Hi, we need the team's robot for the coming FRC season: a competition robot with an arm that takes a ball off a low stand and lets it go up high. We build one a year, for ourselves. Students build it, play it indoors on carpet and mend it between matches, so they must get at the drives, and at whatever wears, with hand tools. The ball is 413 mm across and weighs 0.7 kg. Take it with its centre 350 mm above the floor or lower, and release it with its centre at 1.4 m or higher. I want 4 m/s in any direction, without turning first, and other robots shouldn't shove us sideways easily.

The rules allow a frame perimeter of 3,048 mm and a starting height of 1,066 mm, with everything folded inside the frame. Padded bumpers go all round, cover at least 65 to 145 mm above the floor, have no joint wider than 20 mm and come off in two minutes. Over the bumpers keep it under 960 mm square, for our doors, and under 60 kg ready to play, so that we can lift it. Power is one 12 V, 18 Ah sealed lead battery, 181 x 76 x 167 mm, behind a 120 A main breaker whose button anyone can reach. The league's controller (143 x 146 x 32 mm) and radio (110 x 72 x 24 mm) must go in. Drivers will run the arm into the ends of its travel at full speed, and that mustn't break it. When power is cut, the arm has to come down gently.

We have a school workshop with printers, saws, a lathe, a mill, a router, welding and sewing, and local firms that laser-cut, bend, cast, mould, grind, harden and anodise.

---

**From a low stand to 1.4 m**

The ball decides the arm. Its radius is 206 mm. With its centre 350 mm up, its underside is lower than the bumpers' top, so I take it clear of them: they will stand about 434 mm from the robot's middle, which puts its centre at least 640 mm out. I put the shoulder 783 mm up and 57 mm behind the middle. A one-piece arm then needs √(697² + 433²) = 821 mm to the ball's centre. Folded, the longest straight line from that pivot to the front of the frame, over a base 150 mm high, is √(413² + 633²) = 756 mm. It doesn't fit. A lift would have to raise the ball 1,050 mm from a start height of 1,066 mm, of which the frame takes 95. It would need telescoping stages, and still a pivot to get over the bumper.

So the arm gets three parallel joints: 365 mm from shoulder to elbow, 271 mm to the wrist and 433 mm on to the ball. At rest the upper arm slopes down and forward, the forearm rises from it and the claw lies back over the shoulder axle. The widths must nest for that: forearm tubes 76 mm apart, claw plates 140 mm, upper arm tubes 229 mm. The wrist end, with its sprocket and chain, stays about 341 mm ahead of the middle, inside the frame's 355.6 mm, and the claw plates top out at 909 mm.

From the fold, 90° at the elbow and 140° at the wrist put the ball's centre at 523 − 91 − 118 = 314 mm. Raising the shoulder 90°, with 110° at the elbow and 130° at the wrist, puts it at 783 + 256 + 209 + 390 = 1,638 mm.

Fingers that close round the ball would have to open past 413 mm and be aimed well. I prefer two jaws with driven belts and soft wheels, which draw the ball in while the robot drives at it. A gear pair reverses the upper jaw, so both pull the same way. The lower jaw swings up to 20° against a spring, which I estimate squeezes the ball with 40 N. The price is that the tips don't reach round the ball: the roller motor must stay on, stalled at 20 A at most, to keep it in. How long its windings stand that heat is to be tested.

**Holding the arm up and stopping it**

Stretched out level with the ball, I estimate holding torques of 57 N·m at the shoulder, 26 at the elbow and 11 at the wrist, still to be checked by motor current. The drives are rated at 80, 40 and 20 N·m. Shoulder and elbow use 60 mm brushless motors with 25:1 planetary gearboxes and 14:56 chains, 100:1 in all. The shoulder has two, so each motor gives 80 / 2 / 100 = 0.4 N·m before losses. The wrist has a small motor at 49 × 48/14 = 168:1.

At rated torque a shoulder or elbow chain pulls 40 / 0.0566 = 707 N, against a working load of 1,080 N. At the 80 N·m that one motor gives on its breaker's 40 A it would be 1,413 N, which is over, and a broken chain drops the arm. The chain allows 1,080 × 0.0566 = 61 N·m. A motor that turns at 597 rad/s on 12 V gives 12 / 597 = 0.0201 N·m per ampere, so the controllers limit each of these motors to 30 A: 30 × 0.0201 × 100 = 60 N·m before losses. That costs some acceleration. The wrist's motor is to be held to 23 A: 23 × 12 / 1,152 × 168 = 40 N·m, which pulls its chain with 40 / 0.0485 = 825 N. A motor shorted at full speed, or its rotor running on at a stop, can still pull harder; that is to be checked against the chain's breaking load.

The shoulder turns on bronze bushes on a fixed, hard-anodised 7075 axle. Elbow and wrist have live half-inch hexagon shafts. The elbow's is 42CrMo4, with a third bearing next to the sprocket to take the chain's pull. The sprockets bolt to the links they move, so the hexagon's 0.11 mm of play stays out of the drives. The elbow and wrist encoders do see it, as up to 1.8° a seat.

Each of the arm's three joints ends on polyurethane. Shoulder and elbow have two-armed levers that meet a buffered post at both ends of travel, 104° and 134° apart. At the wrist, with 164°, buffers on two 12 mm rods meet the forearm. I estimate 2.2 kN a buffer with the motor still pushing. With 22.2 mm from a buffer's middle to the middle of its plate, that is 49 N·m on a 10 mm groove, or 498 MPa. 6061 would yield, and so would 7075 at 480 MPa, so these two rods are turned from quenched and tempered 42CrMo4: 900 / 498 = 1.8, before any notch. The groove is drawn with square corners, where repeated blows start cracks: it needs a radius, and its fatigue worked out. M5 screws alone would press the polycarbonate of the claw plates with 2,200 / (5 × 6.35) = 69 MPa, past its yield of about 62. The rods therefore pass through the plates at their full 12 mm, which makes 2,200 / (12 × 6.35) = 29 MPa, and a circlip outside each plate keeps them there.

Does it tip, standing still? Level and stretched, arm and ball weigh about 11 kg and pull forward about the front wheels with 57 − 11 × 9.81 × 0.346 = 20 N·m. The other 37 kg hold back with 37 × 9.81 × 0.289 = 105 N·m, and the battery sits at the back to help. Hard braking with the arm up is to be tested: at the wheels' full 472 N the robot tips once its centre of mass is above 48 × 9.81 × 0.289 / 472 = 0.29 m, as it very likely is then. Stretched straight up, arm and ball would have their centre of mass at 0.783 + 57 / (11 × 9.81) = 1.31 m. If the rest has its own at 0.3 m, which I guess on the high side, the whole robot's is at (11 × 1.31 + 37 × 0.3) / 48 = 0.53 m. With no more in hand than the level arm leaves, 105 − 20 = 85 N·m, it tips at 85 / (48 × 0.53) = 3.3 m/s². So the software limits braking and acceleration to 2.5 m/s² while the arm is out of its fold. From 4 m/s the robot then needs 4² / (2 × 2.5) = 3.2 m to stop, so drivers should fold the arm for fast runs. Folded, the arm has its centre of mass at about 0.7 m, by my estimate, and the whole robot at (11 × 0.7 + 37 × 0.3) / 48 = 0.39 m. That still tips, at about 9.81 × 0.289 / 0.39 = 7.3 m/s², and sooner backward, with the battery at the back. So the software holds the folded robot to 5 m/s², which stops it in 4² / (2 × 5) = 1.6 m; this is to be tested too.

**A base that can't be shoved**

Wheels with angled rollers would also drive sideways, but their 45° rollers pass only 0.71 of the tyre's grip. Four steered wheels keep all of it, at the cost of four more motors. The drive comes in on the steering axis through a sun gear, so no lead twists and steering is endless.

The wheel's ratio is 42/14 × 21/28 × 45/15 = 6.75. From 5,700 rpm that gives 844 rpm on a 101.6 mm wheel, or 4.5 m/s. Peak push is 4 × 6 / 0.0508 = 472 N, which is all that 48 kg can put down at a friction of 1. Turning a standing wheel takes about 118 N × 9.5 mm = 1.1 N·m, against 5.5 rated. Each fork runs in one thin four-point bearing, 88.9 x 101.6 mm, which leaves the middle free for the gears.

The frame is 711 mm square, mostly of 50.8 x 25.4 mm 6061 tube with 3.2 mm walls on a 3 mm pan. The same tube makes uprights and arm. Bolts across a tube's wide faces would crush it, so most of them pass through turned sleeves.

**Making one**

One robot a year pays for no mould or die. Tube and angle are sawn and drilled. Aluminium plates are laser-cut flat, with seats and threads made afterwards, and most are tumbled so that hands don't meet sharp edges. Posts, axles and spacers are turned. Covers, plugs and the lamp stand are printed in PETG, and large pulleys in nylon powder, where toothed shapes need no tooling. Claw plates and panels are polycarbonate, which takes knocks. Motors, gearboxes, bearings, belts, chains, most of the small gears and all electronics are bought.

**Leads, assembly and repair**

Thirteen motor controllers hang on one distribution hub between the uprights. Leads to the arm hang in free loops, tied down on uprights and links. That is simple and easy to mend, but a loop can snag, so each loop's path still has to be worked out for every pose of the arm. The chains run open too and can draw fingers in, so their sprockets need guards that unscrew for mending.

Modules are built on the bench, set down on the rails and bolted from below. Then come uprights, shoulder drives and electrics. The arm goes together on its hexagon shafts, and its axle drops into slots in the tower plates. For a module belt, the cover's four screws come out, then the encoder, the steering gear with its circlip, and the top plate, whose bearings slide off by hand. Chains open at a turnbuckle.

**Check against the brief**

- Pickup at 350 mm or lower: the reach is met, 314 mm. Drawing the ball off its stand is to be tested, as the claw's panel ends up under the ball's middle and only a slim stand leaves it room. How wide is yours?
- Release at 1.4 m: met, about 1.64 m.
- 4 m/s in any direction: met at free speed, 4.5 m/s; to be tested under load.
- Hard to shove: full tyre grip by layout; to be tested.
- Perimeter: met, 2,845 mm of 3,048. Starting height: met, about 915 mm of 1,066. Folded inside the frame: met, the arm's front is at 341 mm of 355.6.
- Bumpers: met, 25 to 152 mm above the floor for 65 to 145, with 13 mm joints for 20 at most. Two halves on six thumb nuts; the two minutes are to be tested.
- Under 960 mm square: met, 868 mm.
- Under 60 kg: design mass 48 kg. My rough sum of the groups comes nearer 54.7 kg, so it must be weighed; both are under.
- Battery, controller and radio: met, all have their places. Breaker button: met, it faces outward at 425 mm.
- Full-speed stops: to be tested. The wrist rods would bear 1.8 times their load, but that load is an estimate and the groove's notch isn't counted. At shoulder and elbow, the loads on posts, levers and screws are still to be worked out.
- Gentle descent: not met yet. There is no brake or balancing spring; while they have power, the controllers short the motors and the arm sinks onto its buffers. With the breaker off that braking may be lost, so the arm's four motors need relays that short them when power goes. The sinking speed is to be tested, and the league must allow it: FRC rules have kept teams' own circuits out of the leads between controller and motor. If it refuses, the joints need dampers instead, which cost speed.
- Repair with hand tools: met for chains, large motors, the modules' belts and the drive wheels, each on one M8 screw and nut. The jaws' belts need the near claw plate off, spare small motors must have their pinions pressed on beforehand, and the pan is riveted.

One more weak spot: at pickup the claw stands about half a metre outside the frame, and fully stretched it goes further. Only software can hold it to a reach limit, which isn't set yet: what does the league allow this season?

**Still open**

The model that follows doesn't have these yet:

- Holding up its release: motor relays, which wait for the league's word (or dampers, whose size and places are to be worked out).
- Holding it up too: sprocket guards. Their shape has to be worked out so that they clear links, levers and leads through the arm's whole travel.
- Also needed first: rounded corners in the wrist rods' grooves, and paths for the arm's lead loops that stay clear in every pose.

design.py (build123d, millimetres) builds the pieces and their assembly, and ends with product, the parts list, where each made piece names the folder of its shop programs. Its other words: bodies: what moves as one, the first standing still; joins: how the copies of a body hold; joints: a tree, each at 0 in the pose drawn; flexible: thin and springy; stops: copies that meet at the end of a range; couples: gears, screws, belts and cables; rolls: how it runs on the floor; springs: their two ends; cables: drawn only; order: each copy with the way it comes from, and how far; show: about six seconds of the product at work; set: formed after fitting; along: threaded on before the wire is fixed; yearly: how many are made in a year; spec: the ratings, loads, sizes and flows of such a product; drives: what moves each axis; tools: tool points with their payload. Part 1 of 5:

FILE: design.py
"""FRC competition robot: a swerve base in bumpers, an arm with shoulder, elbow and wrist, and a roller claw."""
import math

from build123d import *


TUBE_W, TUBE_T, WALL = 50.8, 25.4, 3.175  # 2 x 1 x 1/8 inch tube; the angles have the same wall
PITCH = 12.7  # of the rails' hole rows
SHEET, PLATE, THICK = 3.04, 4.76, 6.35  # gussets and pan; tower plates; motor and claw plates
RIVET_HOLE = 5.1
CRUSH_D, CRUSH_L, SLEEVE_PLAY = {5: 8, 6: 10}, TUBE_T - WALL, 0.1  # sleeves round the bolts that cross a tube's wide faces
CLEAR = {3: 3.4, 4: 4.5, 5: 5.5, 6: 6.6, 8: 8.5, 10: 10.5}
THREAD = {3: 0.5, 4: 0.7, 5: 0.8, 6: 1, 8: 1.25, 10: 1.5}
HEX, HEX_PLAY = 12.7, 0.06  # 1/2 inch hexagon, across flats; a bore's width over it
HEX_SHAFT = HEX - 0.05  # a shaft's flats are milled under size, so that hubs, wheels and bearings slide on by hand
HEX_OD, HEX_BEARING_W, HEX_FLANGE = 28.575, 7.94, 1.59  # FR8 hexagon bearing
PRESS, JOURNAL, LEAD_IN = 0.01, 0.003, 0.5  # a pressed bore is under size (N7), a journal's radius over size (k5)
HEX_SEAT, PINION_SEAT, COLUMN_SEAT, WHEEL_SEAT = (round(d - PRESS, 3) for d in (HEX_OD, 16, 19, 22))  # FR8, F688, F6800, 608
HUB_CIRCLE, HUB_BOSS, HUB_BORE = 47.6, 2.6, 28.6  # six-hole hub pattern; a hub's short pilot; the bore that a pilot centres
THIN_SPACER, THICK_SPACER = 1.59, 4.76  # stock spacers for the hexagon shaft
COLLAR_D, COLLAR_W, COLLAR_SCREW = 25, 9.5, (9.7, 4)  # its screw from the axis, and its head from the slit
PILOT_PLAY = 0.1  # round a motor's pilot
# diameter, length, pilot and its height, bolt circle, thread and its depth, shaft and its length each way; the gearbox's diameter, length, bolt circle and thread
LARGE = dict(d=60, long=58, pilot=19.05, boss=2.5, circle=50.8, thread=5, deep=11, shaft=8, out=35, tail=30, box_d=60, box=46, box_circle=50.8, box_thread=5)  # NEO: CIM motor face
SMALL = dict(d=35, long=44.5, pilot=13, boss=4.5, circle=25, thread=3, deep=6, shaft=3.175, out=11.5, tail=44.5, box_d=50, box=38, box_circle=35, box_thread=4)  # NEO 550: 550 motor face
ADAPTER_SINK = 3.2  # of the screw heads in the plate between a small motor and its gearbox
BOX_PILOT, BOX_BOSS, BOX_SHAFT = 26, 8, 38
BELT_PITCH, BELT_LAND, BELT_BACK = 5, 0.57, 1.17  # HTD 5M
CHAIN_PITCH, CHAIN_ROLLER, SPROCKET_T = 6.35, 3.3, 2.66  # number 25H chain
PINION_TEETH, ARM_TEETH, WRIST_TEETH = 14, 56, 48
ARM_BOX, WRIST_BOX, ROLLER_BOX = 25, 49, 7  # gearbox ratios

# ---- Frame
FRAME = 711.2
RAIL_Z = 44.5
RAIL_TOP = RAIL_Z + TUBE_W
RAIL_AT = (FRAME - TUBE_T) / 2
RAIL_L = 488
RAIL_HOLES = [(k + 0.5) * PITCH for k in range(-19, 19)]
INSIDE = FRAME / 2 - TUBE_T
TOWER_X = 4.5 * PITCH
TEE_STEM = (3 * PITCH, 5 * PITCH)
TEE_WIDE, TEE_NARROW = 2 * PITCH, 1.5 * PITCH
TEE_BAR_BOLTS = [(a, 0) for a in (-TEE_WIDE, 0, TEE_WIDE)]  # through wide gusset, rails and pan: they carry the tower's tipping moment
TEE_STEM_BOLTS = [(a, b) for a in (-PITCH, PITCH) for b in (2 * PITCH, TEE_STEM[1])]
MODULE_BOLTS = (18.5 * PITCH, 14.5 * PITCH)  # along a rail from its middle
PAN_RIVETS = [p for s in (-1, 1) for p in ((-6.5 * PITCH, s * RAIL_AT), (s * RAIL_AT, -6.5 * PITCH), (s * RAIL_AT, 6.5 * PITCH))]
TOWER_RAIL_RIVETS, CROSS_RAIL_RIVETS = (-250, -90, 90, 250), (-170, -60)
SADDLE_X, SADDLE_L, SADDLE_RIVET = -232, 58, 20

# ---- Bumpers
BUMPER_Z, BUMPER_H = 88.9, 127  # the middle's height
BUMPER_IN, CLOTH, BOARD_T, FOAM_T, FOAM_R = 357, 0.6, 18, 58, 14
BUMPER_END = 7  # from the middle to the end of a board
CORE_H = BUMPER_H - 2 * CLOTH
BOARD_IN = BUMPER_IN + CLOTH
BOARD_OUT = BOARD_IN + BOARD_T
CORNER_L, CORNER_SCREW = 90, (38, 28)  # corner angle; its screws from the corner and the middle
HANGER_L, HANGER_H, HANGER_SCREW, HANGER_HOLE = 38, 38.1, (11, 26), 11  # the hole passes over the nut that holds the stud
HANGER_END, HANGER_SIDE = 9.5 * PITCH, 4.5 * PITCH
NUT_NECK, WING_SPAN, WING_H, WING_T = 36, 24, 13, 3  # a thumb nut's wings stand over its hanger's leg, where fingers can spin them
STUDS = [(s * x, s * y) for s in (1, -1) for x, y in ((-RAIL_AT, HANGER_SIDE), (-HANGER_END, -RAIL_AT), (-HANGER_END, RAIL_AT))]
SIDE_STAPLES, END_STAPLES = (-300, -150, 0, 150, 300), (40, 180, 320)
PILOT, COUNTERSINK = 2.8, 8.2  # for 4 mm wood screws
BOARD_R, SEAM = 1.5, 1  # a board's eased edges; the gap between the cloth's edges

# ---- Swerve module. u runs inward along the front or back rail and v inward along the side rail
MODULE_AT = 289
WHEEL_D, WHEEL_W, RIM_D, WHEEL_FACE = 101.6, 38.1, 92, 17
AXLE_Z = WHEEL_D / 2
BASE_T = 9.53
BASE_TOP = RAIL_TOP + BASE_T
BASE_OUTLINE = [(-66, -66, 20), (116, -66, 5), (116, -40, 3), (97, -40, 5), (97, 8, 5), (114, 14, 5), (114, 34, 8), (92, 60, 15), (-38, 60, 5), (-38, 90, 5), (-66, 90, 5)]
RAIL_U = RAIL_AT - MODULE_AT
BASE_BOLTS = [(MODULE_AT - a, -RAIL_U) for a in MODULE_BOLTS] + [(-RAIL_U, MODULE_AT - a) for a in (MODULE_BOLTS[0], 16.5 * PITCH)]
MAIN_BORE, MAIN_OD, MAIN_W = 88.9, 101.6, 6.35  # four-point bearing
MAIN_SEAT, MAIN_LIP, MAIN_SHOULDER = round(MAIN_OD - 2 * PRESS, 3), 98, 93
KEEPER_R, KEEPER_ANGLES = 54.5, (60, 180, 270)
HUB_Z, HUB_TOP = 86, 108
HUB_POCKETS, HUB_POCKET_W, HUB_POCKET_R = ((77, 8), (57, 17)), WHEEL_W + 3, 5  # length and depth of the wheel's room
HUB_THREAD, LEG_THREAD, BACKLASH = 8.5, 14.5, 0.1
DOWEL_D, DOWEL_L, DOWEL_SEAT, DOWEL_PRESS, DOWEL_SLOT = 6, 8, 4.2, 0.04, 0.6  # two hollow dowels round the screws place each fork leg, by a hole and a slot
LEG_Y, LEG_T, LEG_W, LEG_SCREW, LEG_BOSS = 26.5, 9.5, 52, 19.5, 11
GEAR_M, SUN_TEETH, PLANET_TEETH, RING_TEETH, BEVEL_TEETH = 1.25, 28, 21, 45, 15
PINION_Y = GEAR_M * (SUN_TEETH + PLANET_TEETH) / 2
RING_SCREW_R, RING_WEB, RING_SPIGOT = 16.3, 3, 26
GEAR_Z, GEAR_W = 112.5, 7
SUN_TOP, SUN_HUB, SUN_FLATS, SUN_FLATS_Z, SUN_FILLET = 133, 28, 24, 122, 1
SUN_GROOVE = (26.6, 129.3, 130.9)  # DIN 471, 28
COLUMN_D, COLUMN_TOP, COLUMN_FOOT = 10, 148, 8
SLIDING = 0.005  # a journal's radius is under size (g5) where bearings are pushed on by hand
MAGNET_D, MAGNET_L = 6.35, 12.7
MOTOR_PULLEY, DRIVE_PULLEY, STEER_PULLEY = 14, 42, 64
DRIVE_BELT, STEER_BELT, NARROW_BELT = 64, 78, 9  # teeth, teeth, width
DRIVE_BELT_Z, STEER_BELT_Z = 127.5, 113.5
STEER_SCREW_R, STEER_WEB = 36, 3
DRIVE_ANGLE, JACK_ANGLE, STEER_ANGLE, DRIVE_SCREW_ANGLE = 19, -13.5, 12, 160
COVER_LEAD = (0, 152)  # the encoder lead's hole: u and height
STEER_M, STEER_PINION, STEER_GEAR, STEER_GEAR_Z = 0.8, 12, 75, 147
SLIP, END_PLAY = 0.02, 0.15  # of a wheel on its D shaft, and between its shoulders
PLANET_SEAT = HUB_TOP + 1.1 + END_PLAY  # the pinion shaft's flat ends here: its gear stops on that step, clear of the bearing
PULLEY_SET, PULLEY_SET_ANGLE = (6.5, 116.5), 60  # the set screw on the drive motor's flat: from the axis, and height
POST_D, POST_L, POSTS = 10, 32, [(-40, 43), (75, -44)]
LOCATING_POSTS, POST_SEAT, POST_SPIGOT, POST_THREAD = [(-39, -44), (46, 44)], 7.5, 4, 15.5  # their spigots place the top plate over the base plate
DECK_Z = BASE_TOP + POST_L
DECK_TOP = DECK_Z + THICK
ENCODER_EAR = 19
COVER_TOP, COVER_WALL, COVER_TIP_Z, COVER_WINDOW = 165, 2.4, 138, 32
COVER_OUTLINE = [(-50, -55, 16), (151, -55, 30), (151, -10, 18), (88, 52, 18), (-50, 52, 8)]
COVER_SCREWS = [(-36, -26), (120, -39), (72, 42), (-27, 42)]
COVER_SEAT = COVER_TOP - 18
SKIRT_R, BUMP_AT, BUMP_R = 57, (83, -38), 27
COVER_OPENING = [(112, -30), (112, -70), (170, -70), (170, 70), (148, 70), (100, 22)]  # round the steering motor
COVER_LUG, LUG_HOLE, LUG_T = [(-8, 49, 0), (38, 49, 0), (31, 79, 12), (5, 79, 12)], (18, 66), 7  # an eye on the right-hand covers, to tie leads to

# ---- Tower
TOWER_IN = 190.5
TOWER_OUT = TOWER_IN + TUBE_T
PIVOT_Z, TOWER_TOP = 783, 833
TOWER_ROW = [RAIL_TOP + TUBE_T * k for k in range(1, 29)]  # holes in the narrow faces
FOOT_BOLTS = [TOWER_IN + TUBE_T / 2 + k * PITCH for k in (-3, -1, 1, 3)]  # along the tower rail
PLATE_BOLTS = [(-14, 36), (-15, -38), (PITCH, -200)]  # from the pivot
SHOULDER_POST = (8, -78)  # its screw is the tower plate's fourth
PLATE_FOOT, PLATE_TOE = 537, 116  # lower edge; its tip from the pivot
ACCESS_D = 26
FORK_TOP, FORK_L = 530, 306
FORK_Z, PLUG_L, PLUG_HOLE = FORK_TOP - TUBE_W / 2, 34, 6
SQUARE = [(a, b) for a in (-PITCH, PITCH) for b in (-PITCH, PITCH)]
FORK_BOLTS = [(a, FORK_Z + b - PIVOT_Z) for a, b in SQUARE]
TRAY_T = 3
TRAY_BOLTS, KNEE_X, KNEE_L, KNEE_BOLT, KNEE_UP = (222, 312), 142, 48, 13, 15
FORK_AT = TOWER_OUT + TUBE_T / 2
NEAR_TRAY = [(86, 241, 2), (338, 241, 4), (338, 108, 6), (262, 100, 10), (212, 32, 8), (140, 32, 6), (178, 175, 5), (86, 175, 4)]
FAR_TRAY = [(86, 160, 4), (338, 160, 6), (338, 241, 4), (86, 241, 2)]
BRACE_ROW, PANEL_ROW, BLOCK_ROWS = (12, 13), 11, (19, 22)  # holes of the tower's row
BLOCK_Z, BLOCK_H, BLOCK_T, BLOCK_SINK, BLOCK_GAP = 590, 98, 9, 5.2, 6  # the gap is to the elbow motor, with the arm on its buffers
CAMERA_Y, CAMERA_SCREW = 55, 25
HUB_PANEL_W, HUB_PANEL_BOLT = 250, (60, 40)  # its bolts along and up the tower rail
TOWER_SIDE = TOWER_X + TUBE_W / 2

# ---- Arm. A link's own frame has X along it and Z toward -y
UPPER_L, UPPER_ANGLE, UPPER_IN = 365, 225.5, 114.6
FORE_L, FORE_ANGLE, FORE_IN = 271, 109.5, 38.1
UPPER_OUT, FORE_OUT = UPPER_IN + TUBE_T, FORE_IN + TUBE_T
TAIL, NOSE = 50, 27  # of a tube, past its two axes
SHOULDER_RANGE, ELBOW_RANGE, WRIST_RANGE = [-104, 0], [0, 134], [0, 164]  # from buffer to buffer; the controller turns back 4 short of the open ends
AXLE_D, BUSH_L, BUSH_FLANGE, BUSH_FLANGE_D = 22.2, 57.15, 3.2, 35
AXLE_END = TOWER_IN - PLATE
AXLE_PLAY, AXLE_SPIGOT, AXLE_SPIGOT_L, AXLE_THREAD = 0.25, 15, 4.5, 23  # its spigots drop into slots in the tower plates, and its screws draw up the play
AXLE_HALF = AXLE_END - AXLE_PLAY
AXLE_WASHER = (25, 10.5, 4)  # DIN 7349
SPROCKET_BOLTS = [(a, b) for a in (-36, 36) for b in (-12, 12)]
SPACER_D, SHOULDER_SPACER, ELBOW_SPACER = 19, 7.5, 33
SHOULDER_LINKS, ELBOW_LINKS, WRIST_LINKS = 86, 106, 96
SHOULDER_MOTOR_ANGLE, ELBOW_MOTOR_Y, WRIST_MOTOR_Y = -68, 57, 52
MOUNT_BOLTS = [(a, b) for a in (-25, 25) for b in (-12, 12)]
# The elbow motor's plate runs on as a stay behind the motor's sleeve, and carries the controller at the sleeve's end
STAY_KNEE, STAY_ANGLE, STAY_W, STAY_L, STAY_R = 103, 50, 16, 284, 5  # it leaves the tube so far from the plate's middle
STAY_SEAT, STAY_TIE, STAY_NOTCH = 202, 272, (8, 2)  # from the knee: the controller's middle, and the tie on its leads; a tie's notch, wide and deep
TIE_BAR_X, FORE_TIES, KEY_HOLE = 70, (74, 206), 9.5  # a tie's screw goes in through the outer wall and clamps the inner one
# At shoulder and elbow a two-armed lever meets a post in a buffer at each end of the range; at the wrist buffers on two rods meet the forearm
LEVER_T, LEVER_HUB, LEVER_TIP, ELBOW_POST_R = 9.53, 34, 7, 75
STOP_D, STOP_FLANGE, STOP_SEAT, STOP_THREAD = 16, (30, 4), 12, 16
BUFFER_D, BUFFER_L, ROD_BUFFER_D, BUFFER_GRIP = 30, 13, 25, 0.4
WRIST_STOP_AT = (90, 45)  # along the forearm from the wrist: shut, open
SHOULDER_FACE = UPPER_OUT + 2 * SHOULDER_SPACER + LEVER_T + SPROCKET_T  # a shoulder sprocket's outer face
STOP_POSTS = {"Shoulder post": (38, 4.5), "Elbow post": (34, 22)}  # length, and its spigot's
RING_D, RING_H, RING_TRACK, RING_SCREW, RING_SINK = 60, 13, 6.5, 24, 3.8  # shoulder encoder: the track is the upper part of the ring's rim
READER_R, READER_H, READER_ANGLE = 39, 13, -65
SHAFT_CONE = (6, 2)  # radius at a hexagon shaft's end, and the chamfer's length
ELBOW_SHAFT, WRIST_SHAFT = (-153, 158), (-97, 97)
GUARD_D = 100

# ---- Claw, from the wrist axis, as it lies folded
CLAW_IN = 69.85
CLAW_OUT = CLAW_IN + THICK
HUB_NOSE = CLAW_OUT - FORE_OUT - HEX_FLANGE - 0.3
# The lower jaw swings on its root shaft. A spring keeps it shut; a ball that the rollers draw in opens it and is squeezed with 40 N
JAW_OUT = CLAW_IN - THIN_SPACER - HEX_FLANGE - 0.1
JAW_IN = JAW_OUT - THICK
JAW_RANGE, NOSE_R = [0, 20], 21  # the plates' noses stay behind the wheels' rims
JAW_STOP, JAW_TAIL, JAW_ROD_AT = (40, 180), (55, 160), (70, 175)  # from the root shaft: stop rod and spring rod by radius and angle; two rods along the jaw
ROD_D, ROD_THREAD, ROD_GROOVE = 12, 12, (10, 4)  # the spring's hooks lie in the grooves, which are shallow because two rods are the wrist's stops
ROD_CLIP = (11.5, CLAW_OUT + END_PLAY, CLAW_OUT + END_PLAY + 1.1)  # DIN 471, 12; the wrist's stop rods pass through the claw plates
SPRING_WIRE, SPRING_D, SPRING_COILS, SPRING_STRETCH = 3.2, 19, 23, 2.5  # 12 N/mm; its hooks slide over the rods
ROLLER_TEETH, WIDE_BELT, DRUM_L = 18, 15, 66
JAW_BELT_Z, TIP_BELT_Z, DRUM_RIBS = 23.5, 7.5, ((-15.5, -12.5), (-2.5, 2.5), (12.5, 15.5))
MOTOR_BELT, REVERSE_BELT, LOWER_BELT, UPPER_BELT, TIP_BELT = 63, 53, 115, 75, 62  # teeth
CLAW_M, CLAW_GEAR, STACK = 1.5, 30, 17  # reversing gears; the width of each gear and pulley
GEAR_ANGLE, SLOPE = 10, -45
GREEN_D, GREEN_W, BLACK_D, BLACK_W = 50.8, 12.7, 76.2, 25.4
JAW_SHAFT, ROLLER_FAR, ROLLER_ENDS = 78.5, -89, {"Long": 135, "Middle": 123, "Short": 89}
TOP_EDGE, DOME_AT, DOME_R = 334, 186, 88  # the upper jaw's back, across and along its slope
BAR, PANEL_BARS, BAR_SCREW, BAR_THREAD = 12.7, (227, 332), 45, 11
RELIEF_W, RELIEF_DEPTH = 32, 4  # in a bar's underside: room for the tip belts' slack strands
PANEL_START, PANEL_L, PANEL_FAR, PANEL_T, PANEL_R = 201, 240, 141, 3, 3
LIP_H, TAB_Y, TAB_L, TAB_ANGLE = 21, (-70, 20), 26, 35
PANEL_CORNER = 4
TAPE_W, TAPE_T = 11, 0.3
BALL_AT = (358, -243)  # the middle of a 413 ball that lies on the lower belts, with the jaw 12 degrees open
SENSOR, SENSOR_AT, SENSOR_SCREW, SENSOR_ANGLE = (30, 22, 12), (212, 16), 7, -55  # it looks at the ball

# ---- Electrics
BATTERY, BATTERY_AT, STRAP_Y, STRAP_W, STRAP_T = (76, 181, 167), (288, -10), 15, 25, 1.5
FENCE_L, FENCE_RIVET = 76, (24, 16)
CONTROLLER = (70, 35, 25)
PAN_CONTROLLERS = [(sx * x, sy * 168) for sx, sy in ((-1, -1), (1, -1), (1, 1), (-1, 1)) for x in (246, 198)]  # drive, then steering
TIE_W, TIE_T, TIE_ROOM, TIE_GRIP = 4.8, 1.2, 8.6, 1  # a tie squeezes a sleeve by its grip
BUNDLE, LOOP_TIE_Z = (6, 8.2), 471  # the elbow controller's leads, wide and high; their tie on the near upright lies between brace and fork
TOWER_CONTROLLER_Z, FORE_CONTROLLER_X = 295, 142
CONTROLLER_TIES = (-21, 21)
PDH, PDH_AT, PDH_SCREWS = (225, 111, 30), (-60, 238), [(a, b) for a in (-104, 104) for b in (-47, 47)]
RADIO, RADIO_AT, RADIO_SCREWS = (110, 72, 24), (65, 300), [(-40, 0), (40, 0)]
RIO, RIO_AT, RIO_SCREWS = (143, 146, 32), (-92, 112), [(a, b) for a in (-60, 60) for b in (-60, 60)]
GYRO, GYRO_AT, GYRO_SCREWS = (40, 45, 13), (2, -50), [(0, -16), (0, 16)]
TETHER, TETHER_X = (30, 22, 20), -28  # the socket at the gap between the bumpers
PLUG, PLUG_POLE = (16, 36, 80), 9
SHOULDER_PLUG, ROLLER_PLUG, LEAD_ROOM = (24, 8, 41), (18, 8, 22), (14.6, 4.4)  # in the motors' leads
BREAKER, BREAKER_SCREWS, BREAKER_STUDS = (48, 73, 24), [(-15, -28), (15, 28)], [(-13, 26), (13, -26)]
BREAKER_Z, STUD_D, STUD_L, LUG_Z = 425, 6.35, 14, 9  # it faces outward from the far upright, clear of the arm
LAMP_AT, LAMP_SCREWS, STAND_H = (298, 150), [(0, -21), (0, 21)], 120  # the lens stands over bumpers and covers

UP = (Align.CENTER, Align.CENTER, Align.MIN)
DOWN = (Align.CENTER, Align.CENTER, Align.MAX)


# ================================================================ outlines and shared features
def polar(r, angle, start=(0, 0)):
    return start[0] + r * math.cos(math.radians(angle)), start[1] + r * math.sin(math.radians(angle))


def heading(a, b):
    return math.degrees(math.atan2(b[1] - a[1], b[0] - a[0]))


def bolt_circle(d, count, first=0):
    return [polar(d / 2, first + 360 * k / count) for k in range(count)]


def shifted(points, by):
    return [(x + by[0], y + by[1]) for x, y in points]


def handed(points, hand):
    return [(p[0], hand * p[1], *p[2:]) for p in points]


def looped(runs):
    """A face bounded by runs, each a point or the three points of an arc, with lines between them."""
    edges = []
    for run, after in zip(runs, runs[1:] + runs[:1]):
        if len(run) == 3:
            edges.append(Edge.make_three_point_arc(*run))
        if math.dist(run[-1], after[0]) > 1e-6:
            edges.append(Edge.make_line(run[-1], after[0]))
    face = Face(Wire(edges))
    return face if face.normal_at().Z > 0 else -face


def rounded(corners):
    """A polygon of (x, y, corner radius)."""
    runs = []
    for before, (x, y, r), after in zip(corners[-1:] + corners[:-1], corners, corners[1:] + corners[:1]):
        a, b = heading((x, y), before), heading((x, y), after)
        half = ((b - a + 180) % 360 - 180) / 2
        reach = r / math.tan(math.radians(abs(half)))
        runs.append([polar(reach, a, (x, y)), polar(math.hypot(r, reach) - r, a + half, (x, y)), polar(reach, b, (x, y))] if r else [(x, y)])
    return looped(runs)


def wrapped(circles):
    """The outline that runs anticlockwise round circles (x, y, radius); a negative radius is a hollow."""
    normals = [heading(a, b) - math.degrees(math.acos((a[2] - b[2]) / math.dist(a[:2], b[:2]))) for a, b in zip(circles, circles[1:] + circles[:1])]
    runs = []
    for (x, y, r), come, go in zip(circles, normals[-1:] + normals[:-1], normals):
        sweep = (go - come) % 360 if r > 0 else -((come - go) % 360)
        runs.append([polar(r, come + sweep * k / 2, (x, y)) for k in range(3)])
    return looped(runs)


def toothed(teeth, runs):
    """A wheel's outline from the runs of one pitch."""
    return looped([[polar(math.hypot(*p), heading((0, 0), p) + 360 * k / teeth) for p in run] for k in range(teeth) for run in runs])


def flank(module, teeth, r, backlash):
    """Half the angle of a 20 degree involute tooth at radius r."""
    involute = lambda a: math.tan(a) - a
    base = module * teeth / 2 * math.cos(math.radians(20))
    return math.degrees((math.pi / 2 - backlash / module) / teeth + involute(math.radians(20)) - involute(math.acos(min(base / r, 1))))


def gear_outline(module, teeth, backlash=BACKLASH):
    """A tooth points along +x."""
    root, tip = module * (teeth / 2 - 1.25), module * (teeth / 2 + 1)
    low = max(root, module * teeth / 2 * math.cos(math.radians(20)))
    side = [polar(r, -flank(module, teeth, r, backlash)) for r in (low, (low + tip) / 2, tip)]
    foot = [polar(root, -flank(module, teeth, low, backlash))]
    return toothed(teeth, [foot, side, handed(side, -1)[::-1], handed(foot, -1)])


def pulley_r(teeth):
    return teeth * BELT_PITCH / (2 * math.pi)


def pulley_outline(teeth):
    r, mouth = pulley_r(teeth) - BELT_LAND, 1.7
    half = math.degrees(math.asin(mouth / r))
    return toothed(teeth, [[polar(r, -half), (r - 2.15, 0), polar(r, half)], [polar(r, half), polar(r, 180 / teeth), polar(r, 360 / teeth - half)]])


def sprocket_r(teeth):
    return CHAIN_PITCH / 2 / math.sin(math.pi / teeth)


def sprocket_outline(teeth):
    """A roller's seat lies on +x."""
    r, seat = sprocket_r(teeth), CHAIN_ROLLER / 2 + 0.1
    end = polar(seat, 115, (r, 0))
    tip = polar(2.6, 25, end)
    return toothed(teeth, [handed([tip], -1), [(end[0], -end[1]), (r - seat, 0), end], [tip]])


def hexagon(flats):
    return looped([[p] for p in bolt_circle(flats / math.cos(math.pi / 6), 6)])


def flatted(d):
    """A motor shaft's section: its flat, 0.5 deep, faces +x."""
    x, y = d / 2 - 0.5, math.sqrt(d / 2 - 0.25)
    return looped([[(x, y), (-d / 2, 0), (x, -y)]])


def centres(pitches, pitch, big, small, radius):
    """The centre distance at which a belt or chain of so many pitches is taut."""
    c = pitch * pitches / 2
    for _ in range(20):
        a = math.asin((radius(big) - radius(small)) / c)
        c = (pitches - big * (0.5 + a / math.pi) - small * (0.5 - a / math.pi)) * pitch / 2 / math.cos(a)
    return c


def belt_centres(teeth, big=ROLLER_TEETH, small=ROLLER_TEETH):
    return centres(teeth, BELT_PITCH, big, small, pulley_r)


def chain_centres(links, big):
    return centres(links, CHAIN_PITCH, big, PINION_TEETH, sprocket_r)


def holes(points, d, depth=None, plane=Plane.XY):
    """Holes square to a plane of the piece that is being built; through, if no depth is given."""
    with Locations(*[plane.location * Pos(*p) for p in points]):
        Hole(d / 2, depth or FRAME)


def tapped(points, thread, depth, plane):
    """Blind threads, drilled three pitches deeper."""
    holes(points, thread, depth, plane)
    holes(points, round(thread - THREAD[thread] + 0.01, 1), depth + 3 * THREAD[thread], plane)


def sleeved(points, plane, thread=5):
    """Bolt holes across a tube. The wall in the plane passes a crush sleeve, which bears on the other wall."""
    holes(points, CLEAR[thread], plane=plane)
    holes(points, CRUSH_D[thread] + SLEEVE_PLAY, WALL + 1, plane)


def disc(d, low, high, at=((0, 0),), mode=Mode.ADD):
    with Locations(*[(x, y, low) for x, y in at]):
        Cylinder(d / 2, high - low, align=UP, mode=mode)


def block(size, at=(0, 0, 0), mode=Mode.ADD):
    with Locations(at):
        Box(*size, align=UP, mode=mode)


def raised(face, low, high, mode=Mode.ADD):
    extrude(Pos(0, 0, low) * face, amount=high - low, dir=(0, 0, 1), mode=mode)


def turned(profile, mode=Mode.ADD):
    """Revolves a profile of (radius, z)."""
    revolve(Plane.XZ * looped([[p] for p in profile]), Axis.Z, mode=mode)


def tube(start, end, wide, high):
    """Box tube along X; it lies on z = 0."""
    block((end - start, wide, high), ((start + end) / 2, 0, 0))
    block((end - start, wide - 2 * WALL, high - 2 * WALL), ((start + end) / 2, 0, WALL), Mode.SUBTRACT)


def angle_bar(length, flat, upright):
    """Angle along X with its heel on the axis: one leg toward +Y, one toward +Z."""
    block((length, flat, WALL), (0, flat / 2, 0))
    block((length, WALL, upright), (0, WALL / 2, 0))


def countersunk(points, plane):
    with Locations(*[plane.location * Pos(*p) for p in points]):
        CounterSinkHole(CLEAR[4] / 2, COUNTERSINK / 2, WALL + 1, 90)


# ---- Places that follow from the belts, chains and gears
DRIVE_AT = polar(belt_centres(DRIVE_BELT, DRIVE_PULLEY, MOTOR_PULLEY), DRIVE_ANGLE)
JACK_AT = polar(belt_centres(STEER_BELT, STEER_PULLEY, MOTOR_PULLEY), JACK_ANGLE)
STEER_AT = polar(STEER_M * (STEER_PINION + STEER_GEAR) / 2, STEER_ANGLE, JACK_AT)
DRIVE_SCREWS = shifted(bolt_circle(LARGE["circle"], 2, DRIVE_SCREW_ANGLE), DRIVE_AT)
STEER_SCREWS = shifted(bolt_circle(SMALL["circle"], 2, STEER_ANGLE + 90), STEER_AT)
KEEPERS = [polar(KEEPER_R, a) for a in KEEPER_ANGLES]
LEG_SCREWS = [(a * LEG_SCREW, b * (LEG_Y + LEG_T / 2)) for a in (-1, 1) for b in (-1, 1)]
ELBOW_AT = polar(UPPER_L, UPPER_ANGLE, (TOWER_X, PIVOT_Z))
WRIST_AT = polar(FORE_L, FORE_ANGLE, ELBOW_AT)
SHOULDER_MOTOR = polar(chain_centres(SHOULDER_LINKS, ARM_TEETH), SHOULDER_MOTOR_ANGLE)
ELBOW_MOTOR = (UPPER_L - math.sqrt(chain_centres(ELBOW_LINKS, ARM_TEETH) ** 2 - ELBOW_MOTOR_Y**2), ELBOW_MOTOR_Y)
WRIST_MOTOR = (FORE_L - math.sqrt(chain_centres(WRIST_LINKS, WRIST_TEETH) ** 2 - WRIST_MOTOR_Y**2), WRIST_MOTOR_Y)
ELBOW_MOTOR_AT = polar(ELBOW_MOTOR[1], UPPER_ANGLE + 90, polar(ELBOW_MOTOR[0], UPPER_ANGLE, (TOWER_X, PIVOT_Z)))
ELBOW_POST = (UPPER_L - ELBOW_POST_R, 0)
TEES = [((TOWER_X, -RAIL_AT), 0), ((TOWER_X, RAIL_AT), 180)]
TEE_BOLTS = [polar(b, turn + 90, polar(a, turn, at)) for at, turn in TEES for a, b in TEE_BAR_BOLTS + TEE_STEM_BOLTS]
SENSOR_SCREWS = [polar(s * SENSOR_SCREW, SENSOR_ANGLE, SENSOR_AT) for s in (-1, 1)]
READER_SCREWS = [polar(a, READER_ANGLE + 90, polar(READER_R, READER_ANGLE)) for a in (-7, 7)]
KNEE_SCREWS = [(KNEE_X + a - TOWER_X, FORK_TOP + TRAY_T + KNEE_UP - PIVOT_Z) for a in (-KNEE_BOLT, KNEE_BOLT)]
FORK_TOP_BOLTS = (KNEE_X - KNEE_BOLT, KNEE_X + KNEE_BOLT, *TRAY_BOLTS)
ROLLER_MOTOR = (70, -20)
LOWER_ROOT = polar(belt_centres(MOTOR_BELT), 1, ROLLER_MOTOR)
LOWER_TIP = polar(belt_centres(LOWER_BELT), -90, LOWER_ROOT)
REVERSER = polar(belt_centres(REVERSE_BELT), 58, LOWER_ROOT)
UPPER_ROOT = polar(CLAW_M * CLAW_GEAR, GEAR_ANGLE, REVERSER)
UPPER_KNEE = polar(belt_centres(UPPER_BELT), -18, UPPER_ROOT)
UPPER_TIP = polar(belt_centres(TIP_BELT), -43, UPPER_KNEE)
JAW_STOP_AT, JAW_TAIL_AT = polar(*JAW_STOP, LOWER_ROOT), polar(*JAW_TAIL, LOWER_ROOT)
JAW_RODS = [JAW_TAIL_AT, *[polar(a, -90, LOWER_ROOT) for a in JAW_ROD_AT]]
WRIST_STOPS = [polar((TUBE_W + ROD_BUFFER_D) / 2, FORE_ANGLE + 180 - end + side, polar(a, FORE_ANGLE + 180 - end)) for end, a, side in zip(WRIST_RANGE, WRIST_STOP_AT, (90, -90))]
SPRING_L = round(math.dist(WRIST_STOPS[0], JAW_TAIL_AT) + ROD_GROOVE[0] + SPRING_WIRE, 2)


def on_slope(along, across):
    return polar(across, SLOPE + 90, polar(along, SLOPE))


BARS = [on_slope(a, TOP_EDGE - BAR / 2) for a in PANEL_BARS]
FENCES = [((BATTERY_AT[0], BATTERY_AT[1] + BATTERY[1] / 2 + 1), 0), ((BATTERY_AT[0], BATTERY_AT[1] - BATTERY[1] / 2 - 1), 180), ((BATTERY_AT[0] - BATTERY[0] / 2 - 1, -55), 90)]
FENCE_RIVETS = [polar(FENCE_RIVET[1], turn + 90, polar(a * FENCE_RIVET[0], turn, at)) for at, turn in FENCES for a in (-1, 1)]
CORNERS = {"front left": (-1, -1), "front right": (1, -1), "back right": (1, 1), "back left": (-1, 1)}


# ================================================================ frame
def make_rail():
    with BuildPart() as rail:
        tube(-RAIL_L / 2, RAIL_L / 2, TUBE_T, TUBE_W)
        holes([(x, 0) for x in RAIL_HOLES], RIVET_HOLE)
    return rail.part


def make_tower_rail():
    with BuildPart() as rail:
        tube(-INSIDE, INSIDE, TUBE_W, TUBE_W)
        holes([(x, 0) for x in (-TEE_NARROW, TEE_NARROW, *TOWER_RAIL_RIVETS)] + [(s * (RAIL_AT - b), a) for s in (-1, 1) for a, b in TEE_STEM_BOLTS], RIVET_HOLE)
        holes([(s * x, z) for s in (-1, 1) for x, z in (*[(x, TUBE_W / 2) for x in FOOT_BOLTS], HUB_PANEL_BOLT)], RIVET_HOLE, plane=Plane.XZ)
    return rail.part


def make_cross_rail():
    with BuildPart() as rail:
        tube(-INSIDE, TOWER_X - TUBE_W / 2, TUBE_T, TUBE_W)
        holes([(x, 0) for a in TEE_STEM for x in (a - RAIL_AT, TOWER_X - a)] + [(x, 0) for x in (*CROSS_RAIL_RIVETS, SADDLE_X - SADDLE_RIVET, SADDLE_X + SADDLE_RIVET)], RIVET_HOLE)
    return rail.part


def make_belly_pan():
    edge, end = MODULE_AT - FRAME / 2, MODULE_AT - RAIL_L / 2
    notch = [(end, edge, 2), (end, edge + TUBE_T, 2), (116, edge + TUBE_T, 5), (116, 62, 12), (edge + TUBE_T, 62, 5), (edge + TUBE_T, end, 2), (edge, end, 2)]  # round a module
    outline = [(sx * (MODULE_AT - u), sy * (MODULE_AT - v), r) for sx, sy in CORNERS.values() for u, v, r in notch[:: -sx * sy]]
    with BuildPart() as pan:
        raised(rounded(outline), 0, SHEET)
        holes(PAN_RIVETS + FENCE_RIVETS + TEE_BOLTS + [(TOWER_X, y) for y in TOWER_RAIL_RIVETS] + [(x, 0) for x in CROSS_RAIL_RIVETS], RIVET_HOLE)
        holes(STUDS + [(sx * (MODULE_AT - u), sy * (MODULE_AT - v)) for sx, sy in CORNERS.values() for u, v in BASE_BOLTS], CLEAR[5])
        holes(shifted(RIO_SCREWS, RIO_AT) + shifted(GYRO_SCREWS, GYRO_AT) + shifted(LAMP_SCREWS, LAMP_AT), CLEAR[4])
        with BuildSketch():
            with Locations(*[(x + s * (CONTROLLER[1] / 2 + 1.7), y) for x, y in PAN_CONTROLLERS for s in (-1, 1)]):
                RectangleRounded(3.4, TIE_W + 3, 1)  # for the cable ties
            with Locations(*[(BATTERY_AT[0] + s * (BATTERY[0] / 2 + 1.7), STRAP_Y) for s in (-1, 1)]):
                RectangleRounded(3.4, STRAP_W + 3, 1)  # for the battery strap
        extrude(amount=SHEET, mode=Mode.SUBTRACT)
    return pan.part


TEE_RIVETS = [(-TEE_NARROW, 0), (TEE_NARROW, 0), *[(0, a) for a in TEE_STEM]]


def make_tee_gusset(half, stem, points):
    with BuildPart() as gusset:
        raised(rounded([(-half - 10, -11, 4), (half + 10, -11, 4), (half + 10, 12, 6), (stem / 2, TEE_STEM[1] + 11, 5), (-stem / 2, TEE_STEM[1] + 11, 5), (-half - 10, 12, 6)]), 0, SHEET)
        holes(points, RIVET_HOLE)
    return gusset.part


FOOT_HOLES = [(y, RAIL_Z + TUBE_W / 2) for y in FOOT_BOLTS] + [(TOWER_IN + TUBE_T / 2, z) for z in TOWER_ROW[:3]]


def make_foot_gusset():
    low, high, inner, outer = RAIL_Z + 12, TOWER_ROW[2] + 12, FOOT_BOLTS[0] - 12, FOOT_BOLTS[-1] + 12
    with BuildPart() as gusset:
        raised(rounded([(inner, low, 4), (outer, low, 4), (outer, RAIL_TOP - 8, 6), (TOWER_OUT, high, 4), (TOWER_IN, high, 4), (inner, RAIL_TOP - 8, 6)]), -SHEET / 2, SHEET / 2)
        holes(FOOT_HOLES, RIVET_HOLE)
    return gusset.part


def make_wire_saddle():
    with BuildPart() as saddle:
        block((SADDLE_L, TUBE_T, SHEET))
        block((20, TUBE_T, 20))
        chamfer(saddle.edges().filter_by(Axis.Y).group_by(Axis.Z)[-1], 4)
        holes([(0, 10.5)], 13, plane=Plane.XZ)  # the leads pass here
        holes([(-SADDLE_RIVET, 0), (SADDLE_RIVET, 0)], RIVET_HOLE + 0.2)
    return saddle.part


def make_battery_fence():
    with BuildPart() as fence:
        angle_bar(FENCE_L, TUBE_T, TUBE_W)
        holes([(s * FENCE_RIVET[0], FENCE_RIVET[1]) for s in (-1, 1)], RIVET_HOLE)
    return fence.part


def make_lamp_stand():
    with BuildPart() as stand:
        with BuildSketch():
            RectangleRounded(36, 54, 4)
        extrude(amount=STAND_H)
        block((36, 32, STAND_H - 4), mode=Mode.SUBTRACT)
        holes([(0, 0)], 22.4)  # 22 mm panel lamp
        holes(LAMP_SCREWS, 3.4, 14, Plane.XY)  # the screws form their threads
    return stand.part


# ================================================================ bumpers. X runs along a side and Y outward, from the frame's middle; z = 0 is the bumper's middle
HANGER_Z = RAIL_TOP + HANGER_SCREW[1] - BUMPER_Z


def mitred(section, start, ends):
    """Extrudes a section of (y, z) from start, and mitres the ends named by their sign."""
    far = BUMPER_IN + 100
    extrude(Plane.YZ.offset(start) * section, amount=far - start, dir=(1, 0, 0))
    for end in ends:
        split(bisect_by=Plane(origin=(0, 0, 0), z_dir=(-end, 1, 0)), keep=Keep.TOP)


def make_board(start, end, corners, hangers):
    with BuildPart() as board:
        with BuildSketch(Plane.YZ.offset(start)):
            with Locations((BOARD_IN + BOARD_T / 2, 0)):
                RectangleRounded(BOARD_T, CORE_H, BOARD_R)
        extrude(amount=end - start)
        holes([(s * (BOARD_OUT - CORNER_SCREW[0]), z * CORNER_SCREW[1]) for s in corners for z in (-1, 1)], PILOT, plane=Plane.XZ.offset(-BOARD_OUT))
        holes([(x + s * HANGER_SCREW[0], z) for x, z in hangers for s in (-1, 1)], PILOT, plane=Plane.XZ.offset(-BOARD_IN))
    return board.part


def make_side_board():
    return make_board(-BOARD_OUT, BOARD_OUT, (-1, 1), [(HANGER_SIDE, HANGER_Z)])


def make_end_board():
    return make_board(BUMPER_END, BOARD_IN, (1,), [(HANGER_END, HANGER_Z), (HANGER_END, -HANGER_Z)])  # it fits either way up


def make_foam(start, ends):
    with BuildPart() as foam:
        mitred(rounded([(BOARD_OUT + y, z * CORE_H / 2, FOAM_R) for y, z in ((0, -1), (FOAM_T, -1), (FOAM_T, 1), (0, 1))]), start, ends)
    return foam.part


def make_side_foam():
    return make_foam(-BOARD_OUT - FOAM_T, (-1, 1))


def make_end_foam():
    return make_foam(BUMPER_END, (1,))


def bumper_section(skin):
    inner, outer, half = BOARD_IN - skin, BOARD_OUT + FOAM_T + skin, CORE_H / 2 + skin
    return rounded([(inner, -half, BOARD_R + skin), (outer, -half, FOAM_R + skin), (outer, half, FOAM_R + skin), (inner, half, BOARD_R + skin)])


def make_cloth(start, ends):
    with BuildPart() as form:
        mitred(bumper_section(0), start, ends)
    with BuildPart() as cloth:
        thicken([face for face in form.faces() if abs(face.normal_at().X) < 0.01], amount=CLOTH)
        block((3 * FRAME, 4 * CLOTH, SEAM), (0, BOARD_IN, -SEAM / 2), Mode.SUBTRACT)  # its two edges meet behind the rail
    return cloth.part


def make_side_cloth():
    return make_cloth(-BOARD_OUT - FOAM_T - 5, (-1, 1))


def make_end_cloth():
    return make_cloth(BUMPER_END, (1,))


def make_end_patch():
    with BuildPart() as patch:
        raised(bumper_section(CLOTH), 0, CLOTH)
    return patch.part


def make_corner_angle():
    at = CORNER_SCREW[0] + WALL
    with BuildPart() as angle:
        angle_bar(CORNER_L, TUBE_W, TUBE_W)
        countersunk([(s * CORNER_SCREW[1], -at) for s in (-1, 1)], Plane((0, 0, 0), (1, 0, 0), (0, 0, -1)))
        countersunk([(s * CORNER_SCREW[1], at) for s in (-1, 1)], Plane.XZ)
    return angle.part


def make_bumper_hanger():
    with BuildPart() as hanger:
        angle_bar(HANGER_L, TUBE_T, HANGER_H)
        holes([(0, BUMPER_IN - RAIL_AT)], HANGER_HOLE)
        countersunk([(s * HANGER_SCREW[0], -HANGER_SCREW[1]) for s in (-1, 1)], Plane((0, WALL, 0), (1, 0, 0), (0, 1, 0)))
    return hanger.part


# ================================================================ swerve module; z is the height over the floor, hand is 1 or -1
def make_base_plate(hand):
    with BuildPart() as plate:
        raised(rounded(handed(BASE_OUTLINE, hand)), RAIL_TOP, BASE_TOP)
        holes([(0, 0)], MAIN_LIP)
        holes([(0, 0)], MAIN_SEAT, MAIN_W, Plane.XY.offset(RAIL_TOP))
        holes(handed([JACK_AT], hand), PINION_SEAT)
        holes(handed([DRIVE_AT], hand), LARGE["pilot"] + PILOT_PLAY)
        holes(handed(LOCATING_POSTS, hand), POST_SEAT)
        holes(handed(DRIVE_SCREWS, hand), CLEAR[5])
        holes(handed(BASE_BOLTS + POSTS + KEEPERS, hand), 5)  # M5
    return plate.part


def cover_outline(hand, inset):
    with BuildSketch() as outline:
        add(rounded(handed(COVER_OUTLINE, hand)))
        offset(amount=-inset)
    return outline.face()


def make_top_plate(hand):
    with BuildPart() as plate:
        raised(cover_outline(hand, COVER_WALL + 0.6), DECK_Z, DECK_TOP)
        holes([(0, 0)], COLUMN_SEAT)
        holes(handed([JACK_AT], hand), PINION_SEAT)
        holes(handed([STEER_AT], hand), SMALL["pilot"] + PILOT_PLAY)
        holes(handed(LOCATING_POSTS, hand), POST_SEAT)
        holes(handed(STEER_SCREWS, hand), CLEAR[SMALL["thread"]])
        holes(handed(POSTS, hand), CLEAR[5])
        holes(handed(COVER_SCREWS, hand), 4)  # M4
        holes(bolt_circle(2 * ENCODER_EAR, 2), 3)  # M3
        holes(handed([(46, 12), (42, -24)], hand), 28)  # to save weight
    return plate.part


def make_module_cover(hand):
    low, (bump,) = BASE_TOP + 0.5, handed([BUMP_AT], hand)
    with BuildPart() as cover:
        raised(rounded(handed(COVER_OUTLINE, hand)), low, COVER_TOP)
        chamfer(cover.edges().group_by(Axis.Z)[-1], 2)
        if hand < 0:
            raised(rounded(handed(COVER_LUG, hand)), COVER_TOP - LUG_T, COVER_TOP)
            holes(handed([LUG_HOLE], hand), 14)
        turned([(0, low), (SKIRT_R, low), (SKIRT_R, 140), (SKIRT_R - 9, 149), (0, 149)])  # round the steering pulley
        with Locations((*bump, low)):
            Cylinder(BUMP_R, 38, align=UP)
        with Locations((*bump, low + 38)):
            Cone(BUMP_R, BUMP_R - 12, 12, align=UP)
        raised(cover_outline(hand, COVER_WALL), low, COVER_TOP - COVER_WALL, Mode.SUBTRACT)
        turned([(0, low), (SKIRT_R - COVER_WALL, low), (SKIRT_R - COVER_WALL, 139), (SKIRT_R - COVER_WALL - 9, 148), (0, 148)], Mode.SUBTRACT)
        with Locations((*bump, low)):
            Cylinder(BUMP_R - COVER_WALL, 37, align=UP, mode=Mode.SUBTRACT)
        with Locations((*bump, low + 37)):
            Cone(BUMP_R - COVER_WALL, BUMP_R - COVER_WALL - 12, 12, align=UP, mode=Mode.SUBTRACT)
        raised(looped([[p] for p in handed(COVER_OPENING, hand)]), low, COVER_TIP_Z, Mode.SUBTRACT)
        disc(11, DECK_TOP, COVER_TOP - 1, handed(COVER_SCREWS, hand))
        disc(7.6, COVER_SEAT, COVER_TOP, handed(COVER_SCREWS, hand), Mode.SUBTRACT)
        disc(CLEAR[4], DECK_TOP, COVER_SEAT, handed(COVER_SCREWS, hand), Mode.SUBTRACT)
        disc(COVER_WINDOW, COVER_TOP - COVER_WALL, COVER_TOP, mode=Mode.SUBTRACT)
        holes([COVER_LEAD], 10, 6, Plane.XZ.offset(-hand * COVER_OUTLINE[-1][1]))
    return cover.part


def make_fork_hub():
    seat = MAIN_BORE / 2 + JOURNAL
    with BuildPart() as hub:
        turned([(0, HUB_Z), (MAIN_SHOULDER / 2, HUB_Z), (MAIN_SHOULDER / 2, RAIL_TOP), (seat, RAIL_TOP), (seat, HUB_TOP - LEAD_IN), (seat - LEAD_IN, HUB_TOP), (0, HUB_TOP)])
        for length, depth in HUB_POCKETS:
            with BuildSketch(Plane.XY.offset(HUB_Z)):
                RectangleRounded(length, HUB_POCKET_W, HUB_POCKET_R)
            extrude(amount=depth, mode=Mode.SUBTRACT)
        holes([(0, 0)], COLUMN_FOOT)
        holes([(0, PINION_Y)], PINION_SEAT)  # two bearings
        holes(LEG_SCREWS, CLEAR[4])
        holes(LEG_SCREWS, DOWEL_D - DOWEL_PRESS, DOWEL_SEAT, Plane.XY.offset(HUB_Z))
        tapped(bolt_circle(2 * STEER_SCREW_R, 2), 4, HUB_THREAD, Plane.XY.offset(HUB_TOP))
    return hub.part

def make_fork_leg():
    top, half, notch = HUB_Z - AXLE_Z, LEG_W / 2, 13
    with BuildPart() as leg:
        raised(rounded([(-half, top, 0), (-half, 16, 8), (-7, -LEG_BOSS, 9), (7, -LEG_BOSS, 9), (half, 16, 8), (half, top, 0), (notch, top, 0), (notch, 16, 5), (-notch, 16, 5), (-notch, top, 0)]), -LEG_T / 2, LEG_T / 2)
        holes([(0, 0)], 8.1)
        tapped([(-LEG_SCREW, 0), (LEG_SCREW, 0)], 4, LEG_THREAD, Plane.XZ.offset(-top))
        holes([(-LEG_SCREW, 0)], DOWEL_D + SLIP, DOWEL_SEAT, Plane.XZ.offset(-top))
        with BuildSketch(Plane.XZ.offset(-top)), Locations((LEG_SCREW, 0)):
            SlotCenterToCenter(DOWEL_SLOT, DOWEL_D + SLIP)
        extrude(amount=DOWEL_SEAT, mode=Mode.SUBTRACT)
    return leg.part


def make_spacer(outside, bore, length):
    with BuildPart() as spacer:
        Cylinder(outside / 2, length, align=UP)
        chamfer(spacer.edges().filter_by(GeomType.CIRCLE), 0.3)
        Hole(bore / 2)
    return spacer.part


SPACERS = {  # outside, bore, length
    "Module post": (POST_D, 5.3, POST_L),
    "Sun sleeve": (12.5, 10.2, SUN_TOP - GEAR_Z - 8),  # between the inner rings of the sun gear's bearings
    "Wheel spacer": (12, 8.2, LEG_Y - WHEEL_FACE),
    "Wheel sleeve": (12, 8.2, 2 * (WHEEL_FACE - 7)),
    "Shoulder spacer": (SPACER_D, 5.3, SHOULDER_SPACER),
    "Elbow spacer": (SPACER_D, 5.3, ELBOW_SPACER),
    "Crush sleeve M5": (CRUSH_D[5], 5.3, CRUSH_L),
    "Crush sleeve M6": (CRUSH_D[6], 6.4, CRUSH_L),
    "Axle sleeve": (28, 22.5, AXLE_HALF - SHOULDER_FACE - BUSH_FLANGE - 0.2),
}
COLUMN_PROFILE = [(3.6, HUB_TOP - 5), (COLUMN_FOOT / 2 + 0.015, HUB_TOP - 4.6), (COLUMN_FOOT / 2 + 0.015, HUB_TOP), (6.25, HUB_TOP), (6.25, GEAR_Z - 1), (COLUMN_D / 2 - SLIDING, GEAR_Z - 1), (COLUMN_D / 2 - SLIDING, COLUMN_TOP - 0.4), (COLUMN_D / 2 - 0.4, COLUMN_TOP)]
COLUMN_GROOVE = (9.6, SUN_TOP + 1, SUN_TOP + 2.1)  # DIN 471, 10
SPIGOT_PROFILE = [((POST_SEAT - SLIP) / 2 - 0.3, POST_L / 2 + POST_SPIGOT), ((POST_SEAT - SLIP) / 2, POST_L / 2 + POST_SPIGOT - 0.3), ((POST_SEAT - SLIP) / 2, POST_L / 2), (POST_D / 2, POST_L / 2)]


def make_stepped_bar(end, thread, depth):
    """Both ends have the profile given, from the tip inward, and a thread."""
    tip = end[0][1]
    with BuildPart() as bar:
        turned([(0, tip), *end, *handed(end, -1)[::-1], (0, -tip)])
        for z in (-tip, tip):
            tapped([(0, 0)], thread, depth, Plane.XY.offset(z))
    return bar.part


def groove(d, low, high):
    turned([(d / 2, low), (d, low), (d, high), (d / 2, high)], Mode.SUBTRACT)


def make_steering_column():
    with BuildPart() as column:
        turned([(0, HUB_TOP - 5), *COLUMN_PROFILE, (0, COLUMN_TOP)])
        groove(*COLUMN_GROOVE)
        holes([(0, 0)], MAGNET_D + 0.05, MAGNET_L, Plane.XY.offset(COLUMN_TOP))
    return column.part


JACK_SEAT, JACK_CLIP = BASE_TOP - 3.9, STEER_GEAR_Z + GEAR_W
JACK_PROFILE = [(5, JACK_SEAT - 2), (5, JACK_SEAT), (4 + JOURNAL, JACK_SEAT), (4 + JOURNAL, BASE_TOP + 0.1), (4 - SLIDING, BASE_TOP + 1.1), (4 - SLIDING, JACK_CLIP + 1.8), (3.6, JACK_CLIP + 2.2)]  # only the lower bearing is pressed on
JACK_GROOVE = (7.6, JACK_CLIP, JACK_CLIP + 0.9)  # DIN 471, 8
JACK_FLAT = (3.5, BASE_TOP + 1.1)  # from the axis; from this height up


def make_jackshaft():
    with BuildPart() as shaft:
        turned([(0, JACK_PROFILE[0][1]), *JACK_PROFILE, (0, JACK_PROFILE[-1][1])])
        groove(*JACK_GROOVE)
        block((2, 8, 60), (JACK_FLAT[0] + 1, 0, JACK_FLAT[1]), Mode.SUBTRACT)
    return shaft.part


def two_flats(d, flats):
    y = math.sqrt(d * d - flats * flats) / 2
    return looped([[(flats / 2, y), (0, d / 2), (-flats / 2, y)], [(-flats / 2, -y), (0, -d / 2), (flats / 2, -y)]])


SUN_PROFILE = [(SUN_HUB / 2 - LEAD_IN, SUN_TOP), (SUN_HUB / 2, SUN_TOP - LEAD_IN), (SUN_HUB / 2, GEAR_Z + GEAR_W)]


def make_sun_gear():
    with BuildPart() as gear:
        raised(gear_outline(GEAR_M, SUN_TEETH), GEAR_Z, GEAR_Z + GEAR_W)
        turned([(0, SUN_TOP), *SUN_PROFILE, (0, GEAR_Z + GEAR_W)])
        fillet(gear.faces().filter_by(Plane.XY).sort_by(Axis.Z)[1].inner_wires().edges(), SUN_FILLET)
        groove(*SUN_GROOVE)
        for side in (-1, 1):
            block((4, SUN_HUB, SUN_TOP - SUN_FLATS_Z), (side * (SUN_FLATS / 2 + 2), 0, SUN_FLATS_Z), Mode.SUBTRACT)
        holes([(0, 0)], COLUMN_SEAT)  # two bearings
    return gear.part


def pulley(teeth, middle, width, flange=1):
    """Teeth between two flanges."""
    raised(pulley_outline(teeth), middle - width / 2, middle + width / 2)
    for low in (middle - width / 2 - flange, middle + width / 2):
        disc(2 * pulley_r(teeth) + 3.4, low, low + flange)


def make_drive_pulley():
    with BuildPart() as wheel:
        pulley(DRIVE_PULLEY, DRIVE_BELT_Z + 0.4, NARROW_BELT + 0.8)
        raised(two_flats(SUN_HUB + 0.2, SUN_FLATS + 0.2), GEAR_Z, DECK_Z, Mode.SUBTRACT)
        disc(38, SUN_GROOVE[1] - 0.1, DECK_Z, mode=Mode.SUBTRACT)  # room for the circlip
        holes(bolt_circle(49, 6, 30), 7)
    return wheel.part


def make_steering_pulley():
    with BuildPart() as wheel:
        pulley(STEER_PULLEY, STEER_BELT_Z, NARROW_BELT + 2)
        disc(MAIN_SHOULDER, RAIL_TOP + MAIN_W, HUB_TOP)  # bears on the main bearing's inner ring
        disc(MAIN_BORE + 0.3, RAIL_TOP, HUB_TOP, mode=Mode.SUBTRACT)
        disc(92, HUB_TOP + STEER_WEB, DECK_Z, mode=Mode.SUBTRACT)
        holes([(0, 0)], 15)
        holes([(0, PINION_Y)], 20)
        holes(LEG_SCREWS, 7.6)  # the fork's screw heads drive it
        holes(bolt_circle(2 * STEER_SCREW_R, 2), CLEAR[4])
    return wheel.part


# ---- bought for the module
def bevel(teeth, mate, way, back):
    """Straight bevel teeth, 8 wide, with the apex at the origin and the body along way; back closes the blank's profile."""
    cone, reach = math.atan2(teeth, mate), GEAR_M * math.hypot(teeth, mate) / 2
    toe, virtual = 1 - 8 / reach, teeth / math.cos(cone)
    spot = lambda h, w, k=1: Vector(reach * math.sin(cone) + h * math.cos(cone), w, way * (reach * math.cos(cone) - h * math.sin(cone))) * k
    side = [(GEAR_M * h, (r := GEAR_M * (virtual / 2 + h)) * math.radians(flank(GEAR_M, virtual, r, 0.2))) for h in (-1.6, -0.45, 0.25, 0.95)]
    tooth = Solid.make_loft([Wire.make_polygon([spot(h, w, k) for h, w in side + handed(side, -1)[::-1]]) for k in (1, toe)], True)
    root = [spot(-1.25 * GEAR_M, 0, k) for k in (1.005, toe - 0.005)]
    turned([(p.X, p.Z) for p in root] + back)
    with PolarLocations(0, teeth):
        add(tooth)


def make_bevel_ring():
    back = WHEEL_FACE - PINION_Y
    with BuildPart() as ring:
        bevel(RING_TEETH, BEVEL_TEETH, -1, [(19.5, back + RING_WEB), ((RING_SPIGOT + SLIP) / 2, back + RING_WEB), ((RING_SPIGOT + SLIP) / 2, back), (27.8, back)])
        holes(bolt_circle(2 * RING_SCREW_R, 3), CLEAR[3])
    return ring.part


def make_bevel_pinion():
    """Only the lower bearing, which takes the teeth's thrust, is pressed on; the upper one slides on."""
    seat, gear, clip = HUB_Z - 1.1 - AXLE_Z, PLANET_SEAT - AXLE_Z, GEAR_Z + GEAR_W - AXLE_Z
    journal = seat + BEARINGS["Pinion bearing"][2]
    shaft = [(3.8, clip + 1.7), (4 - SLIDING, clip + 1.5), (4 - SLIDING, journal + 1), (4 + JOURNAL, journal), (4 + JOURNAL, seat)]
    with BuildPart() as pinion:
        bevel(BEVEL_TEETH, RING_TEETH, 1, [(0, 20.7), (0, clip + 1.7), *shaft, (5.2, seat), (5.2, 30), (7.4, 30)])
        groove(7.6, clip, clip + 0.9)
        block((2, 8, 20), (4.5, 0, gear), Mode.SUBTRACT)
    return pinion.part


def shaft_bore(d, low, high, set_screw, fit=SLIP):
    """A D bore, whose flat carries the torque. A wheel that no shoulder or circlip shuts in has a set screw on the flat."""
    raised(flatted(d + fit), low, high, Mode.SUBTRACT)
    if set_screw:
        holes([(0, set_screw[1])], 3, 4, Plane.YZ.offset(set_screw[0]))  # M3


def make_spur_gear(module, teeth, hub, low, teeth_z, bore, fit=SLIP):
    with BuildPart() as gear:
        raised(gear_outline(module, teeth), teeth_z, teeth_z + GEAR_W)
        disc(hub, low, teeth_z)
        shaft_bore(bore, low, teeth_z + GEAR_W, None, fit)
        if teeth == STEER_GEAR:
            holes(bolt_circle(34, 6), 12)
    return gear.part


def make_steering_pinion():
    with BuildPart() as gear:
        raised(gear_outline(STEER_M, STEER_PINION), STEER_GEAR_Z, STEER_GEAR_Z + GEAR_W)
        disc(7.5, DECK_Z + SMALL["boss"] + 0.5, STEER_GEAR_Z)
        holes([(0, 0)], SMALL["shaft"] - PRESS)
    return gear.part
